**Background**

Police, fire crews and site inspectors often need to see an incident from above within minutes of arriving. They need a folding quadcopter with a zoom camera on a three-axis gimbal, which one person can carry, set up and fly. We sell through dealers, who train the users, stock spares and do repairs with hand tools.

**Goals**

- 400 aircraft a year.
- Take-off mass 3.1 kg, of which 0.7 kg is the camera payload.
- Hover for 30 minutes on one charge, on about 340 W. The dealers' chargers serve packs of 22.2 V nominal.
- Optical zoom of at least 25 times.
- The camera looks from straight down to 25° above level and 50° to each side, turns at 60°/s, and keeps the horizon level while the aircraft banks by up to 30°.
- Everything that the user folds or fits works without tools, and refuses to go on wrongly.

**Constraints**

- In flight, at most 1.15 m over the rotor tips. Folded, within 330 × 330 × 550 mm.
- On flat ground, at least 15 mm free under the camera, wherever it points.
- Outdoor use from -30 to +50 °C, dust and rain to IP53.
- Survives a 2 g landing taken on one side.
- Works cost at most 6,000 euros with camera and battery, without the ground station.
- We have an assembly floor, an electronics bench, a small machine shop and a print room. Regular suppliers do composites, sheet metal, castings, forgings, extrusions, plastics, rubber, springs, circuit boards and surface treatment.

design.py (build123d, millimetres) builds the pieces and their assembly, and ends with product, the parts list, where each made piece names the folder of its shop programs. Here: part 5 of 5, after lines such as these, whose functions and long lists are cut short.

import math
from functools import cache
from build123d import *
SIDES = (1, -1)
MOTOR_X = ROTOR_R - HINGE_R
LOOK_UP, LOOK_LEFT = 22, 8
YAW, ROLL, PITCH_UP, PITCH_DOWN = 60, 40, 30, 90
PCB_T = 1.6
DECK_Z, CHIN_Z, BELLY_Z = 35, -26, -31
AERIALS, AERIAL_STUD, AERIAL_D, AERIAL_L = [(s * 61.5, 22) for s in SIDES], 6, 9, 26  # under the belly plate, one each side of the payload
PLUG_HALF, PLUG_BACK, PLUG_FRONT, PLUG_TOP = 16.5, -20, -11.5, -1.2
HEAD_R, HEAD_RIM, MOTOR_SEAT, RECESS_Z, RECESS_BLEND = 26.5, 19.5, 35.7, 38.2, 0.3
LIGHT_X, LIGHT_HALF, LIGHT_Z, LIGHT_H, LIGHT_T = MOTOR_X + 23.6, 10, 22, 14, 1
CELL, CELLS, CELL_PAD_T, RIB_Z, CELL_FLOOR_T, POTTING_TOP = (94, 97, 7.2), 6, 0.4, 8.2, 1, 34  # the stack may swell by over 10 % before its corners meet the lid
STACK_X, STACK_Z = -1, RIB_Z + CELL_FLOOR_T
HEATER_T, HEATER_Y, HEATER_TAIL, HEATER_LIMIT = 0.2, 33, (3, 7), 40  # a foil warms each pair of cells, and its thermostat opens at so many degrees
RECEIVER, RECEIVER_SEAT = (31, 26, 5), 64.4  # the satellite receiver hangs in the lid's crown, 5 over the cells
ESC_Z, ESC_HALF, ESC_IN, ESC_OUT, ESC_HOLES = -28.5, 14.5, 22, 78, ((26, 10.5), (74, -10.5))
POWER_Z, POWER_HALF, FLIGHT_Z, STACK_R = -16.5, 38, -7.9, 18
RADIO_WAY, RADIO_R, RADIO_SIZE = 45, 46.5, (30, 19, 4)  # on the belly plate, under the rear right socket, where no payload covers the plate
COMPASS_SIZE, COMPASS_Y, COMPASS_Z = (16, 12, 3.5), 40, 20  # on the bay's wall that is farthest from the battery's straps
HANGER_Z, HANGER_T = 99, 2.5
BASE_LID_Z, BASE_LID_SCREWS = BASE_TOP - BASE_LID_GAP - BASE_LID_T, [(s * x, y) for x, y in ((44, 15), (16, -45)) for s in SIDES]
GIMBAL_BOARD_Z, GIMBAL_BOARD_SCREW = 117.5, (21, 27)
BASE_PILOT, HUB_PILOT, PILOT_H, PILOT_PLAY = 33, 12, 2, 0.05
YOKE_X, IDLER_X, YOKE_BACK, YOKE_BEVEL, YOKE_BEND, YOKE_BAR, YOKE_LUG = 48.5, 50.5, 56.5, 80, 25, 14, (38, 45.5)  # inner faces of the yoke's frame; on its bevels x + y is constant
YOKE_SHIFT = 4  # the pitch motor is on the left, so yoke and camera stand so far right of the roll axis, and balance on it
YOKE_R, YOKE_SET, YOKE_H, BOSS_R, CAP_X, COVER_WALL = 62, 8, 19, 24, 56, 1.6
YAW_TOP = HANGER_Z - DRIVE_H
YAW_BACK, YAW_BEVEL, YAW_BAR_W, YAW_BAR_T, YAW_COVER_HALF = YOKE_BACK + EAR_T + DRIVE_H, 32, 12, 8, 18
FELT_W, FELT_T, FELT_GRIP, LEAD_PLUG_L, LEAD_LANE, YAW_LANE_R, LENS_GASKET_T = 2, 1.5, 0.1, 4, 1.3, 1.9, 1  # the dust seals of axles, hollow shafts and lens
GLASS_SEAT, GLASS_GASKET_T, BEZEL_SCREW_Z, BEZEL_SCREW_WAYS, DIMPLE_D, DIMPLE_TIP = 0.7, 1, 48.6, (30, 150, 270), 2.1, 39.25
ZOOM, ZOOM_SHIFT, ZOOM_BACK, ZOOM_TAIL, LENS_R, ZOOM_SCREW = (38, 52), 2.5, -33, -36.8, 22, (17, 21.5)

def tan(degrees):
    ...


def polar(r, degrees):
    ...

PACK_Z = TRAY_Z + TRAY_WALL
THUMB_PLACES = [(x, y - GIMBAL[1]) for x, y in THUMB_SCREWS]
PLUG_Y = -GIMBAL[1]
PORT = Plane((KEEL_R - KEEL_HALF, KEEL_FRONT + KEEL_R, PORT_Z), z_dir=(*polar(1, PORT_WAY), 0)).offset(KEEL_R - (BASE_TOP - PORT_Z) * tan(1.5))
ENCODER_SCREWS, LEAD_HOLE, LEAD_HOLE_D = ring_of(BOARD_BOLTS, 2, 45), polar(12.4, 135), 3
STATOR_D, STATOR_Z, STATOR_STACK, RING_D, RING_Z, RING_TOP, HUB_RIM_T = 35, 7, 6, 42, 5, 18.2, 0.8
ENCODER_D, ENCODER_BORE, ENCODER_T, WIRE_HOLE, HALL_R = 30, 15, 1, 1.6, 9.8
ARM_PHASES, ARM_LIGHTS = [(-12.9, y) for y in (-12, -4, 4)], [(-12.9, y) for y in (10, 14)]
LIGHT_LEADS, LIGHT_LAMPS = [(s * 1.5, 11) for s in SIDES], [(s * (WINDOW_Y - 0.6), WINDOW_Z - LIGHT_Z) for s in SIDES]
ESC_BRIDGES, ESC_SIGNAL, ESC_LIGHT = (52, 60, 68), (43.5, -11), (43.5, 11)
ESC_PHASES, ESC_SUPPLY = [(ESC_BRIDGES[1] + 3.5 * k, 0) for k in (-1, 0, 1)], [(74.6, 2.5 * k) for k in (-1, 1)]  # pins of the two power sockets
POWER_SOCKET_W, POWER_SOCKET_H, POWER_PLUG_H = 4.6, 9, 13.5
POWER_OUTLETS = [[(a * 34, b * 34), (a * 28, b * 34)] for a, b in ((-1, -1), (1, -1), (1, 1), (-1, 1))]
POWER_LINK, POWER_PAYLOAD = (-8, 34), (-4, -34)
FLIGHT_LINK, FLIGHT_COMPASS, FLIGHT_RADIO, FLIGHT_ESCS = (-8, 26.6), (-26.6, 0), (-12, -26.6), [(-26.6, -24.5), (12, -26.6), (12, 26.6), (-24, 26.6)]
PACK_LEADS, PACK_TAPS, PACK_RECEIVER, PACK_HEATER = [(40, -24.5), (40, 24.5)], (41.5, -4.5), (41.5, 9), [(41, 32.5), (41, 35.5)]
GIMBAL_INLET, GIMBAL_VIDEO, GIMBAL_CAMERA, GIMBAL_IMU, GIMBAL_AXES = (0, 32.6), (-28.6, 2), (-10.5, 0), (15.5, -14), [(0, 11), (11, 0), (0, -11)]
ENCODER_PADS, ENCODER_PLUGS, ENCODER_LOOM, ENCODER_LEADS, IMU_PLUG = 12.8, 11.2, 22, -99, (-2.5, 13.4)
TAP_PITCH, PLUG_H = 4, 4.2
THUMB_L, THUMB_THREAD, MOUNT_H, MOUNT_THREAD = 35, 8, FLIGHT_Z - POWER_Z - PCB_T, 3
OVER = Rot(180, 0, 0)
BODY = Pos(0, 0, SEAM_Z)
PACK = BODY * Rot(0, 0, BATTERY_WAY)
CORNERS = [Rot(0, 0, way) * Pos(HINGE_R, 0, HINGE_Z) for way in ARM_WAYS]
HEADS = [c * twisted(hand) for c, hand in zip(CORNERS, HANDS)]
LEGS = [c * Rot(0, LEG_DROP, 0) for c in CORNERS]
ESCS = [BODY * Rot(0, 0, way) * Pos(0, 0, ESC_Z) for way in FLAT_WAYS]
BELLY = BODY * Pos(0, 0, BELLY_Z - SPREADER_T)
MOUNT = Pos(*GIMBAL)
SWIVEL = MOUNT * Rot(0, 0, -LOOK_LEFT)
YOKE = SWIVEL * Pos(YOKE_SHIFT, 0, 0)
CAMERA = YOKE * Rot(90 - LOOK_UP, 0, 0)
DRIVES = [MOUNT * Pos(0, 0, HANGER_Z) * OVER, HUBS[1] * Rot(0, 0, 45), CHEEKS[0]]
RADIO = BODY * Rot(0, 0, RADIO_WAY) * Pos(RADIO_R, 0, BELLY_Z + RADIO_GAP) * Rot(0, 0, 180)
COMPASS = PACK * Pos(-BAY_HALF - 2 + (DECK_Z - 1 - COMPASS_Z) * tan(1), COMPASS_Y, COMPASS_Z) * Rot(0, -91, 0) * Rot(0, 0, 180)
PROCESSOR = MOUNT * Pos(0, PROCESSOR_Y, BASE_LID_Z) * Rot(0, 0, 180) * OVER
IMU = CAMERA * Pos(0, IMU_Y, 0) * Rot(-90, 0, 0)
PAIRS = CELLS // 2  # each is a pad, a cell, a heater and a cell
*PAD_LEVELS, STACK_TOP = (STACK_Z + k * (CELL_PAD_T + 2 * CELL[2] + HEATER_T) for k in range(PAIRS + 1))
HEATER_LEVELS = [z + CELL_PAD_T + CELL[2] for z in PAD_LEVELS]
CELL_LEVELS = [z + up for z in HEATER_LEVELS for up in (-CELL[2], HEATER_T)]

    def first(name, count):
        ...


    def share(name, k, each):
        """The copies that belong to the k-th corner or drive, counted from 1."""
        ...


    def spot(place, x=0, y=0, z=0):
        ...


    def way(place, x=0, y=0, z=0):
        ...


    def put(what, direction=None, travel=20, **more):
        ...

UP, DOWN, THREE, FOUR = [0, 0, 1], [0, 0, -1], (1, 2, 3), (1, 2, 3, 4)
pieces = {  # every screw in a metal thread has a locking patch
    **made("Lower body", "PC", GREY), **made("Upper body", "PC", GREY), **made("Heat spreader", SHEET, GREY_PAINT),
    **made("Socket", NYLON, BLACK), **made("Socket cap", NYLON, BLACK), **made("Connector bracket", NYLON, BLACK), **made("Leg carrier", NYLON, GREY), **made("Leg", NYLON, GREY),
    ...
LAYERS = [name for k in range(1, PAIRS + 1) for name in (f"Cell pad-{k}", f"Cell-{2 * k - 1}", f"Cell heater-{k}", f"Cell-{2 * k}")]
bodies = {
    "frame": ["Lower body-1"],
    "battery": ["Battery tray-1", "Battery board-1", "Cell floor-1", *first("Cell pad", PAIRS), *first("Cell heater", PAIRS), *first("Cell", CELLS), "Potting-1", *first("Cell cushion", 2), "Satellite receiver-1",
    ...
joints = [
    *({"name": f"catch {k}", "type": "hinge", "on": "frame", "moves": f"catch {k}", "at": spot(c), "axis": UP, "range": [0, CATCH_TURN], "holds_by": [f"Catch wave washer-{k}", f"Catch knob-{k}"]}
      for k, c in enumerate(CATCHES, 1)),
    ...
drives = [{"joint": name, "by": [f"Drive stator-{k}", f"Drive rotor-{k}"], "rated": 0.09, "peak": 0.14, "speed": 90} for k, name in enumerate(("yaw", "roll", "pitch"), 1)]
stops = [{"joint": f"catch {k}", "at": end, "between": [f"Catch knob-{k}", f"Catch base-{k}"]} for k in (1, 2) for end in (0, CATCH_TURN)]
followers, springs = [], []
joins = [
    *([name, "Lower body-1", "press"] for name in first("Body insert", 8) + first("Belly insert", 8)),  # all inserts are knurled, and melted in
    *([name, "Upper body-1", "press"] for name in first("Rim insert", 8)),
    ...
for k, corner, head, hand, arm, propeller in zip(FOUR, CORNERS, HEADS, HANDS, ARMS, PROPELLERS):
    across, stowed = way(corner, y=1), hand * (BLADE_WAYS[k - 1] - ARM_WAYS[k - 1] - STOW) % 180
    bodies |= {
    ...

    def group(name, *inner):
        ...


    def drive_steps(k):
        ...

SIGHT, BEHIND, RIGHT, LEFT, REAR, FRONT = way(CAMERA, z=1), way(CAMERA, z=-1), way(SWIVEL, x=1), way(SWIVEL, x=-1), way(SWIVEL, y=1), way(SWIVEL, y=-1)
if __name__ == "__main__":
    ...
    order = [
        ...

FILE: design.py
        put("@upper body", UP, 45),  # the compass is plugged first, on its long lead, with the shell standing beside
        put(first("Body screw", 8), UP, 50), put(first("Rim screw", 8), DOWN, 40),
        *(step for k in (1, 2) for step in (group(f"catch base {k}", put(f"Catch base-{k}"), put(f"Catch insert-{k}", UP)), put(f"@catch base {k}", UP))), put(first("Catch base screw", 4), UP),
        group("battery lid", put("Battery lid-1"), put("Satellite receiver-1", DOWN, 25)),
        group("battery", put("Battery tray-1"), put(first("Lid insert", 8), UP), put("Battery board-1", UP, 55), put("Cell floor-1", UP, 55),
              *(put(name, UP, 55) for name in LAYERS), put("Potting-1", in_place="poured"),
              put(first("Cell cushion", 2), UP), put("Lid gasket-1", UP, 25), put("@battery lid", UP, 25), put(first("Lid screw", 8), UP)),
        put("@battery", UP, 50), *(put(first(name, 2), UP) for name in ("Catch knob", "Catch wave washer", "Catch washer", "Catch screw")),
        *(put(f"Leg-{k}", way(LEGS[k - 1], x=1), 30) for k in FOUR),
        *drive_steps(3), group("motor cheek", put("Camera cheek-1"), put(share("Cheek dowel", 1, 2), RIGHT), put("@drive 3", LEFT), put(share("Drive screw", 2, 4), RIGHT)),
        group("idler cheek", put("Idler cheek-1"), put(share("Cheek dowel", 2, 2), LEFT), put(["Idler inner ring-1", "Idler outer ring-1"], RIGHT)),
        group("camera front", put("Camera front-1"), put(first("Camera insert", 4), BEHIND), put(first("Camera seal", 2), BEHIND)),
        group("camera rear", put("Camera rear-1"), put("Heat sink-1", SIGHT, 55), put("Camera pad-1", SIGHT, 45), put("Vent plug-1", way(CAMERA, y=-1))),
        group("camera", put(["Zoom block-1", "Zoom lens-1"]), put("@motor cheek", LEFT), put(share("Cheek screw", 1, 4), LEFT, 30), put("@idler cheek", RIGHT), put(share("Cheek screw", 2, 4), RIGHT, 30),
              put("Inertial board-1", way(IMU, z=1)), put(first("Inertial board screw", 2), way(IMU, z=1)), put("@camera front", SIGHT, 60), put(first("Bulkhead screw", 4), SIGHT, 30),
              put("@camera rear", BEHIND, 45), put(first("Camera screw", 4), BEHIND, 45), put("Hub felt-1", LEFT), put("Idler felt-1", RIGHT),
              put("Lens gasket-1", SIGHT, 25), put("Lens mask-1", SIGHT, 25), put("Window gasket-1", SIGHT), put("Camera window-1", SIGHT), put("Bezel-1", SIGHT),
              *(put(f"Bezel screw-{k}", way(CAMERA, *polar(1, turn))) for k, turn in enumerate(BEZEL_SCREW_WAYS, 1))),
        *drive_steps(2), *drive_steps(1), group("yoke cover", put("Yoke cover-1"), put(first("Yoke insert", 2), DOWN)),
        group("yoke", put("Yoke frame-1"), put("@drive 2", REAR), put(share("Hub screw", 2, 4), FRONT),
              put("@camera", path=[way(YOKE, x=PILOT_H + 0.2), way(YOKE, y=-80)]), put(share("Hub screw", 3, 4), LEFT), put("Idler pin-1", RIGHT, 35), put(first("Idler screw", 4), RIGHT),
              put("Axle lead plug-1", LEFT), put("Axle lead plug-2", RIGHT),
              put("@yoke cover", UP, 60), put("Lower yoke cover-1", DOWN, 60), put(first("Yoke screw", 2), DOWN, 35), put("Yoke cap-1", RIGHT), put("Yoke cap-2", LEFT)),
        group("gimbal", put("@drive 1"), put("Yaw frame-1", DOWN), put(share("Hub screw", 1, 4), DOWN), put("Yaw lead plug-1", DOWN), put("@yoke", FRONT, 40), put(first("Roll drive screw", 4), REAR),
              put("Yaw cover right-1", RIGHT, 30), put("Yaw cover left-1", LEFT, 35), put(share("Yaw bar screw", 1, 2), RIGHT, 25), put(share("Yaw bar screw", 2, 2), LEFT, 25),
              put(first("Yaw cover screw", 2), LEFT, 40)),  # later each cover comes off with the arm at its far stop
        group("hanger", put("Gimbal hanger-1"), put(first("Keeper insert", 2), UP), put(first("Damper", 4), UP), put(first("Lower damper screw", 4), DOWN)),
        group("payload base", put("Payload base-1"), put(first("Base insert", 8), UP, 30), put(first("Captive insert", 2), DOWN), put("Blanking plug-1", way(PORT.location, z=1))),
        group("payload lid", put("Payload lid-1"), put("Video processor-1", DOWN), put(["Payload plug-1", "Processor pad-1"], UP)),
        group("payload", put("@gimbal"), put("@hanger", UP, 30), put(share("Drive screw", 1, 4), UP), put("Dust seal-1", UP), put("@payload base", UP), put(first("Upper damper screw", 4), UP, 35),
              put(first("Keeper washer", 2), UP, 35), put(first("Keeper screw", 2), UP, 40), put("Gimbal board-1", UP, 30), put(first("Gimbal board screw", 4), UP, 30),
              put("@payload lid", UP), put(first("Payload lid screw", 4), UP), put("Payload gasket-1", UP)),
        put("@payload", DOWN, 250), *(put(f"Thumb screw-{k}", path=[[0, 0, -THUMB_L - 1], [math.copysign(250, x), 0, 0]]) for k, (x, _) in enumerate(THUMB_PLACES, 1)),
    ]

    def flying(turns, **gimbal):
        return {**{f"rotor {k}": 360 * turns for k in FOUR}, **gimbal}

    def run(body, place, *points):
        return [(body, (place * Pos(*p)).position) for p in points]

    def cable(d, colour, *runs):
        """Straight from point to point, and round each corner at a little over three diameters."""
        points = [p for r in runs for p in r]
        ways = [(b - a).normalized() for (_, a), (_, b) in zip(points, points[1:])]
        through = [(*points[0], ways[0])]
        for (body, p), into, out in zip(points[1:], ways, ways[1:]):
            reach = 3.2 * d * tan(into.get_angle(out) / 2)
            through += [(body, p - into * reach, into), (body, p + out * reach, out)] if reach > 0.3 else [(body, p, into)]
        through.append((*points[-1], ways[-1]))
        return {"d": d, "finish": f"{colour} rubber", "through": [[body, [round(v, 2) for v in p], [round(v, 3) for v in along]] for body, p, along in through]}

    def ribbon(body, place, *points):
        """Supply, return and data, side by side in x."""
        return [cable(0.8, colour, run(body, place * Pos(x, 0, 0), *points)) for x, colour in ((-3, "red"), (0, "black"), (3, "grey"))]

    def battery_cables():
        tab, top, levels = STACK_X + CELL[0] / 2 + 3, PACK_Z + PCB_T, [z + CELL[2] / 2 for z in CELL_LEVELS]
        pack = lambda *points: run("battery", PACK, *points)
        (x, minus), (_, plus) = PACK_LEADS
        yield cable(0.6, "black", pack((tab, minus, levels[0]), (tab + 2.5, minus, levels[0]), (tab + 2.5, minus, top + 1), (x + 4, minus, top + 1), (x, minus, top + 0.2)))
        yield cable(0.6, "red", pack((tab, -19, levels[-1]), (tab + 3.6, -19, levels[-1]), (tab + 3.6, -19, levels[3]), (tab + 3.6, plus, levels[0]), (tab + 3.6, plus, top + 1), (x + 4, plus, top + 1), (x, plus, top + 0.2)))
        for k, (low, high) in enumerate(zip(levels, levels[1:])):
            side, y = (-1) ** k, PACK_TAPS[1] + TAP_PITCH * (k - 2)
            yield cable(0.4, "grey", pack((tab, 19 * side, low), (tab + 1.6, 19 * side, low), (tab + 1.6, 19 * side, high), (tab, 19 * side, high)))
            yield cable(0.6, "white", pack((tab, 19 * side, high), (tab + 1.6, y, high), (tab + 1.6, y, top + 1), (PACK_TAPS[0] + 3, y, top + 1), (PACK_TAPS[0], y, top + 0.2)))
        x, y = PACK_RECEIVER
        slack = [(tab + 1.6, along, z) for along, z in ((0, STACK_TOP + 0.8), (32, STACK_TOP + 0.8), (32, POTTING_TOP + 4), (y, POTTING_TOP + 4))]  # the lid lifts aside on this loop
        yield cable(0.8, "grey", pack((RECEIVER[0] / 2 - 0.5, 0, RECEIVER_SEAT - 2.5), (28, 0, RECEIVER_SEAT - 2.5), *slack, (tab + 1.6, y, top + 1.2), (x + 3, y, top + 1.2), (x, y, top + 0.3)))
        for z in HEATER_LEVELS:
            for colour, (x, y) in zip(("red", "black"), PACK_HEATER):
                yield cable(0.5, colour, pack((tab, y - 1, z + HEATER_T / 2), (tab + 2, y - 1, z + HEATER_T / 2), (tab + 2, y - 1, top + 1), (x + 3, y, top + 1), (x, y, top + 0.2)))

    def body_cables():
        power, mouth, belly, plugged = POWER_Z + PCB_T, FLIGHT_Z + PCB_T + 1.8, POWER_Z - 4, PCB_T + POWER_PLUG_H
        stack = lambda *points: run("frame", PACK, *points)
        yield from ribbon("frame", PACK, (*POWER_LINK, power + PLUG_H), (*POWER_LINK, mouth), (FLIGHT_LINK[0], FLIGHT_LINK[1] + 2.4, mouth))
        yield from ribbon("frame", PACK, (*POWER_PAYLOAD, power + PLUG_H), (*POWER_PAYLOAD, -8), (POWER_PAYLOAD[0], -41, -8), (POWER_PAYLOAD[0], -41, belly), (0, 0, belly), (0, 0, BELLY_Z + 5))
        inlet, low = RADIO_SIZE[0] / 2 - 2.5, POWER_Z - 6.5
        for dx, colour in ((-1.2, "red"), (0, "black"), (1.2, "grey")):
            x, y = FLIGHT_RADIO[0] + dx, FLIGHT_RADIO[1]
            yield cable(0.8, colour, stack((x, y - 2.4, mouth), (x, y - 6, mouth), (dx - 6, -42, mouth - 1.5), (dx - 6, -42, low)), run("frame", RADIO, (inlet, dx, low - BELLY_Z), (inlet, dx, RADIO_SIZE[2] - 0.5)))
        for s, (x, y), route in zip(SIDES, AERIALS, (((36, 14, belly), (50, 16, belly + 2)), ((10, 30, belly), (-26, 24, belly), (-36, 14, belly), (-50, 16, belly + 2)))):
            yield cable(1.1, "black", run("frame", RADIO, (inlet, 4 * s, RADIO_SIZE[2] - 0.5), (inlet, 4 * s, belly - BELLY_Z)), run("frame", BODY, *route, (x, y, belly + 2), (x, y, BELLY_Z + 4.5)))
        x, y = FLIGHT_COMPASS
        slack = [(-60, 50), (-50, 60), (-36, 60.5)]  # a loop round the bay's corner: the lead is 145 long
        yield cable(0.8, "grey", stack((x - 2.5, y, mouth), (-35, y, mouth), (-35, 24, mouth), (-54, 33, mouth), (-64, 40, mouth), *((*at, 2) for at in slack), *((*at, 7.5) for at in slack[::-1])),
                    run("frame", COMPASS, (COMPASS_SIZE[0] / 2 + 4, 0, 2), (COMPASS_SIZE[0] / 2 - 0.5, 0, 2)))
        (xa, ya), (xb, yb), (xc, yc), (xd, yd) = FLIGHT_ESCS
        signal_ways = ([(xa - 2.5, ya, mouth), (-41, ya, mouth)], [(xb, yb - 2.5, mouth), (xb, -34, mouth), (24, -41, mouth - 2)],
                       [(xc, yc + 2.5, mouth), (xc, 35, mouth), (22, 31, mouth - 3), (41, 30.5, mouth - 3)], [(xd, yd + 2.5, mouth), (xd, 41, mouth)])
        for controller, corner, outlets, signal in zip(ESCS, CORNERS, POWER_OUTLETS, signal_ways):
            esc, socket = (lambda *points, place=place: run("frame", place, *points) for place in (controller, corner))
            yield cable(0.8, "white", stack(*signal), esc((ESC_SIGNAL[0] + 1, ESC_SIGNAL[1] - 1, PCB_T + PLUG_H)))
            for colour, outlet, inlet in zip(("red", "black"), outlets, ESC_SUPPLY):
                yield cable(1.8, colour, stack((*outlet, power), (*outlet, -4.4)), esc((*inlet, -4.4 - ESC_Z), (*inlet, plugged)))
            for k, (at, (_, y)) in enumerate(zip(ESC_PHASES[::-1], ARM_PHASES)):
                lane = PLUG_BACK - 6.5 - 2 * k
                yield cable(1.8, "black", esc((*at, plugged), (*at, plugged + 14)), socket((lane, -27, -1.2), (lane, y, -1.4), (PLUG_BACK, y, -3)))
            yield cable(1.1, "white", esc((*ESC_LIGHT, PCB_T + PLUG_H)), socket((-36, -24, 1), (-32.4, -19, 1), (-32.4, 12, -1), (PLUG_BACK, 12, -4)))

    def arm_cables(k):
        arm, head = (lambda *points, place=place: run(f"arm {k}", place, *points) for place in (CORNERS[k - 1], HEADS[k - 1]))
        boom = lambda at, y, z: arm((*at, PCB_T), (*at, 12.5 + z), (4, y, 16.5 + z), (12.5, y, 20 + z), (18.5, y * 1.33, 24 + z), (30, y * 1.33, 29 + z), (42, y, 31 + z), (MOTOR_X - 50, y * 0.7, 31.5 + z))
        for at, y, z, end in zip(ARM_PHASES, (-6.6, -6.6, 6.6), (0, 2, 0), (-3, 0, 3)):
            yield cable(1.8, "black", boom(at, y, z), head((-27, end, 32), (-18, end, MOTOR_SEAT - 5)))
        ring = MOTOR_SEAT - 2.4
        yield cable(1.1, "white", boom(ARM_LIGHTS[0], 6.6, 2), head((-30, 6.6, ring), (-9, 20.5, ring), (9, 20.5, ring), (19.5, 8, ring)), arm((LIGHT_X, 0, LIGHT_Z + LIGHT_LEADS[0][1])))

    def payload_cables():
        plugs = GIMBAL_BOARD_Z + PCB_T + PLUG_H
        loop, base, arm, yoke = plugs + 5.6, *(lambda *points, at=at: run(*at, *points) for at in (("frame", MOUNT), ("yaw arm", SWIVEL), ("yoke", YOKE)))
        encoder = lambda k, body, *points: run(body, DRIVES[k] * OVER, *points, (*polar(ENCODER_PLUGS, ENCODER_LOOM), ENCODER_T + PLUG_H))
        yield from ribbon("frame", MOUNT, (0, PLUG_Y, BASE_LID_Z - 5), (0, PLUG_Y, loop), (*GIMBAL_INLET, loop), (*GIMBAL_INLET, plugs))
        for y, colour in ((-2.5, "red"), (0, "black"), (2.5, "grey")):
            yield cable(0.8, colour, run("frame", MOUNT * Pos(0, y, 0), (*GIMBAL_VIDEO, plugs), (*GIMBAL_VIDEO, plugs + 3)), run("frame", PROCESSOR, (21.5, y, BASE_LID_Z - plugs - 3), (21.5, y, 5.5)))
        yield cable(1.7, "grey", base((*GIMBAL_AXES[0], plugs), (*GIMBAL_AXES[0], loop), (2.4, -3.4, loop), (2.4, -3.4, GIMBAL_BOARD_Z - 3)), encoder(0, "frame", (*polar(ENCODER_PLUGS, ENCODER_LOOM), 11)))
        for body, place in zip(("frame", "yaw arm", "camera"), DRIVES):
            pads = polar(ENCODER_PADS, -ENCODER_LEADS)
            yield cable(0.8, "red", run(body, place, (*LEAD_HOLE, STATOR_Z - 1.8), (*LEAD_HOLE, -4.2), (*pads, -4.2), (*pads, -ENCODER_T)))

        def down_yaw(plug, lane, x):
            """Through the yaw shaft, then beside the frame's bar and under its screws' bosses."""
            at, low = polar(YAW_LANE_R, lane), YAW_TOP - 9.3
            start = base((*plug, plugs), (*plug, loop), (*at, loop)) if plug else base((*at, BASE_LID_Z - 6))
            return start + base((*at, HANGER_Z + 6)) + arm((*at, low), (x, 20, low), (x, YAW_BACK - YAW_BEVEL + 1, low), (x, YAW_BACK + 10, 40), (x, YAW_BACK + 10, 26))

        yield cable(1.7, "grey", down_yaw(GIMBAL_AXES[1], 90, 13), encoder(1, "yaw arm", (*polar(ENCODER_PLUGS, ENCODER_LOOM), 11)))

        def to_camera(side, lane):
            """Through the roll shaft, over the yoke's frame, along its outside, and in through a pitch shaft."""
            x, z, turn = LEAD_LANE * side, LEAD_LANE * lane, YOKE_BACK - 3.2
            round_yoke = [(side * a, YOKE_SET + b, 1.1 * lane + up) for angle, up in ((62, 9.5), (45, 2), (28, 2)) for a, b in [polar(58.6, angle)]]
            return (arm((x, YAW_BACK + 10, z)) + run("yoke", SWIVEL, (x, turn, z)) + yoke((side * 14 - YOKE_SHIFT, turn, 11 + z), *round_yoke, (side * 54.5, 22, 9 + z), (side * 60, 12, 6 + z), (side * 60, -LEAD_LANE, z))
                    + run("camera", YOKE, (side * (ZOOM[0] / 2 + 3.7) + ZOOM_SHIFT * (side < 0), -LEAD_LANE, z)))

        behind = ZOOM_BACK - 2.2
        yield cable(1.7, "grey", down_yaw(GIMBAL_AXES[2], 162, -8), to_camera(-1, -1), encoder(2, "camera"))
        yield cable(1.35, "white", down_yaw(GIMBAL_IMU, 234, -10.5), to_camera(-1, 1), run("camera", CAMERA, (-19, 10, behind), (-12, 22, behind)),
                    run("camera", IMU, (IMU_PLUG[0], -behind - 2, ENCODER_T + 1.5), (IMU_PLUG[0], IMU_PLUG[1] + 2.5, ENCODER_T + 1.5)))
        for colour, plug, lane, s in (("red", GIMBAL_CAMERA, 18, -1), ("black", None, 306, 1)):
            yield cable(1.35, colour, down_yaw(plug, lane, 9.3 + 1.2 * s), to_camera(1, s), run("camera", CAMERA, (22.7, 6 * s, behind - 1.5), (14, 20 * s, behind - 1.5), (8, 20 * s, ZOOM_BACK)))

    # Rails and what they feed; flat cables and straps have their thickness as d
    # 22.2 V, 60 A peak: six cells in series, straps, battery board (three 30 A fuses, shunts, cut-off transistors, thermistors), four leaves of 20 A a pole, power board
    #   each rotor motor, 14 A peak: a red and a black lead, supply plug, motor controller, phase plug, three leads to the spring connector, contact board, three leads in the arm; no sensor, no brake
    #   three cell heaters, 2 A in all: a 3 A fuse and a transistor on the battery board, two leads each; from -30 C they bring the cells to +10 C in 16 minutes, for 12 Wh
    #   payload, 2 A fuse: flat cable, payload socket and plug, flat cable, gimbal board
    # 5 V, 3 A from the power board: flight board (flat link), radio (flat cable from the flight board, a coax to each antenna), satellite receiver (battery contacts, flat cable),
    #   and four lights (switch on the flight board, a diode and a resistor an arm that hold a short to 0.1 A, signal cable, motor controller, spring connector, twin lead in the arm)
    # 12 V, 3 A from the gimbal board: three gimbal motors of 0.9 A peak (a bridge and a loom each, through the hollow shafts, with small plugs at both ends), zoom block (red lead)
    # 5 V, 3 A from the gimbal board: video processor (flat cable; black micro-coax from the zoom block)
    # 3.3 V, 0.6 A on flight board and gimbal board: controllers, gyros, barometer, compass (grey lead), three encoders (in the motors' looms), inertial board (white lead)
    # Stop: the flight board disarms the controllers, and lifting the battery out parts every rail and leaves its contacts dead; in flight the pack only warns, and cuts off for a short circuit alone
    cables = [*battery_cables(), *body_cables(), *(c for k in FOUR for c in arm_cables(k)), *payload_cables()]
    product = {
        "name": "Folding surveillance quadcopter drone with three-axis zoom camera gimbal", "yearly": 400, "balances": True,
        "pieces": pieces, "bodies": bodies, "joins": joins, "joints": joints, "stops": stops, "followers": followers, "springs": springs, "drives": drives, "cables": cables, "order": order,
        "tools": [{"on": "Heat spreader-1", "at": spot(BELLY), "payload_kg": 0.7}],
        "show": [{"light": True, "seconds": 0.3}, {"move": flying(3, pitch=LOOK_UP), "seconds": 1, "steady": True}, {"move": flying(7, yaw=45, roll=-25, pitch=LOOK_UP + 30), "seconds": 1.3, "steady": True},
                 {"move": flying(12, yaw=-45, roll=25, pitch=LOOK_UP + 45), "seconds": 1.7, "steady": True}, {"move": flying(15, yaw=0, roll=0, pitch=LOOK_UP + PITCH_DOWN), "seconds": 1, "steady": True},
                 {"move": flying(18, pitch=0), "seconds": 1.2, "steady": True}],
        "spec": {"grams": 3100, "volts": 22.2, "watts": 340, "run_hours": 0.5, "ip": 53, "use": "outdoor", "celsius": [-30, 50], "hot": dict.fromkeys(first("Cell heater", PAIRS), HEATER_LIMIT)},
    }
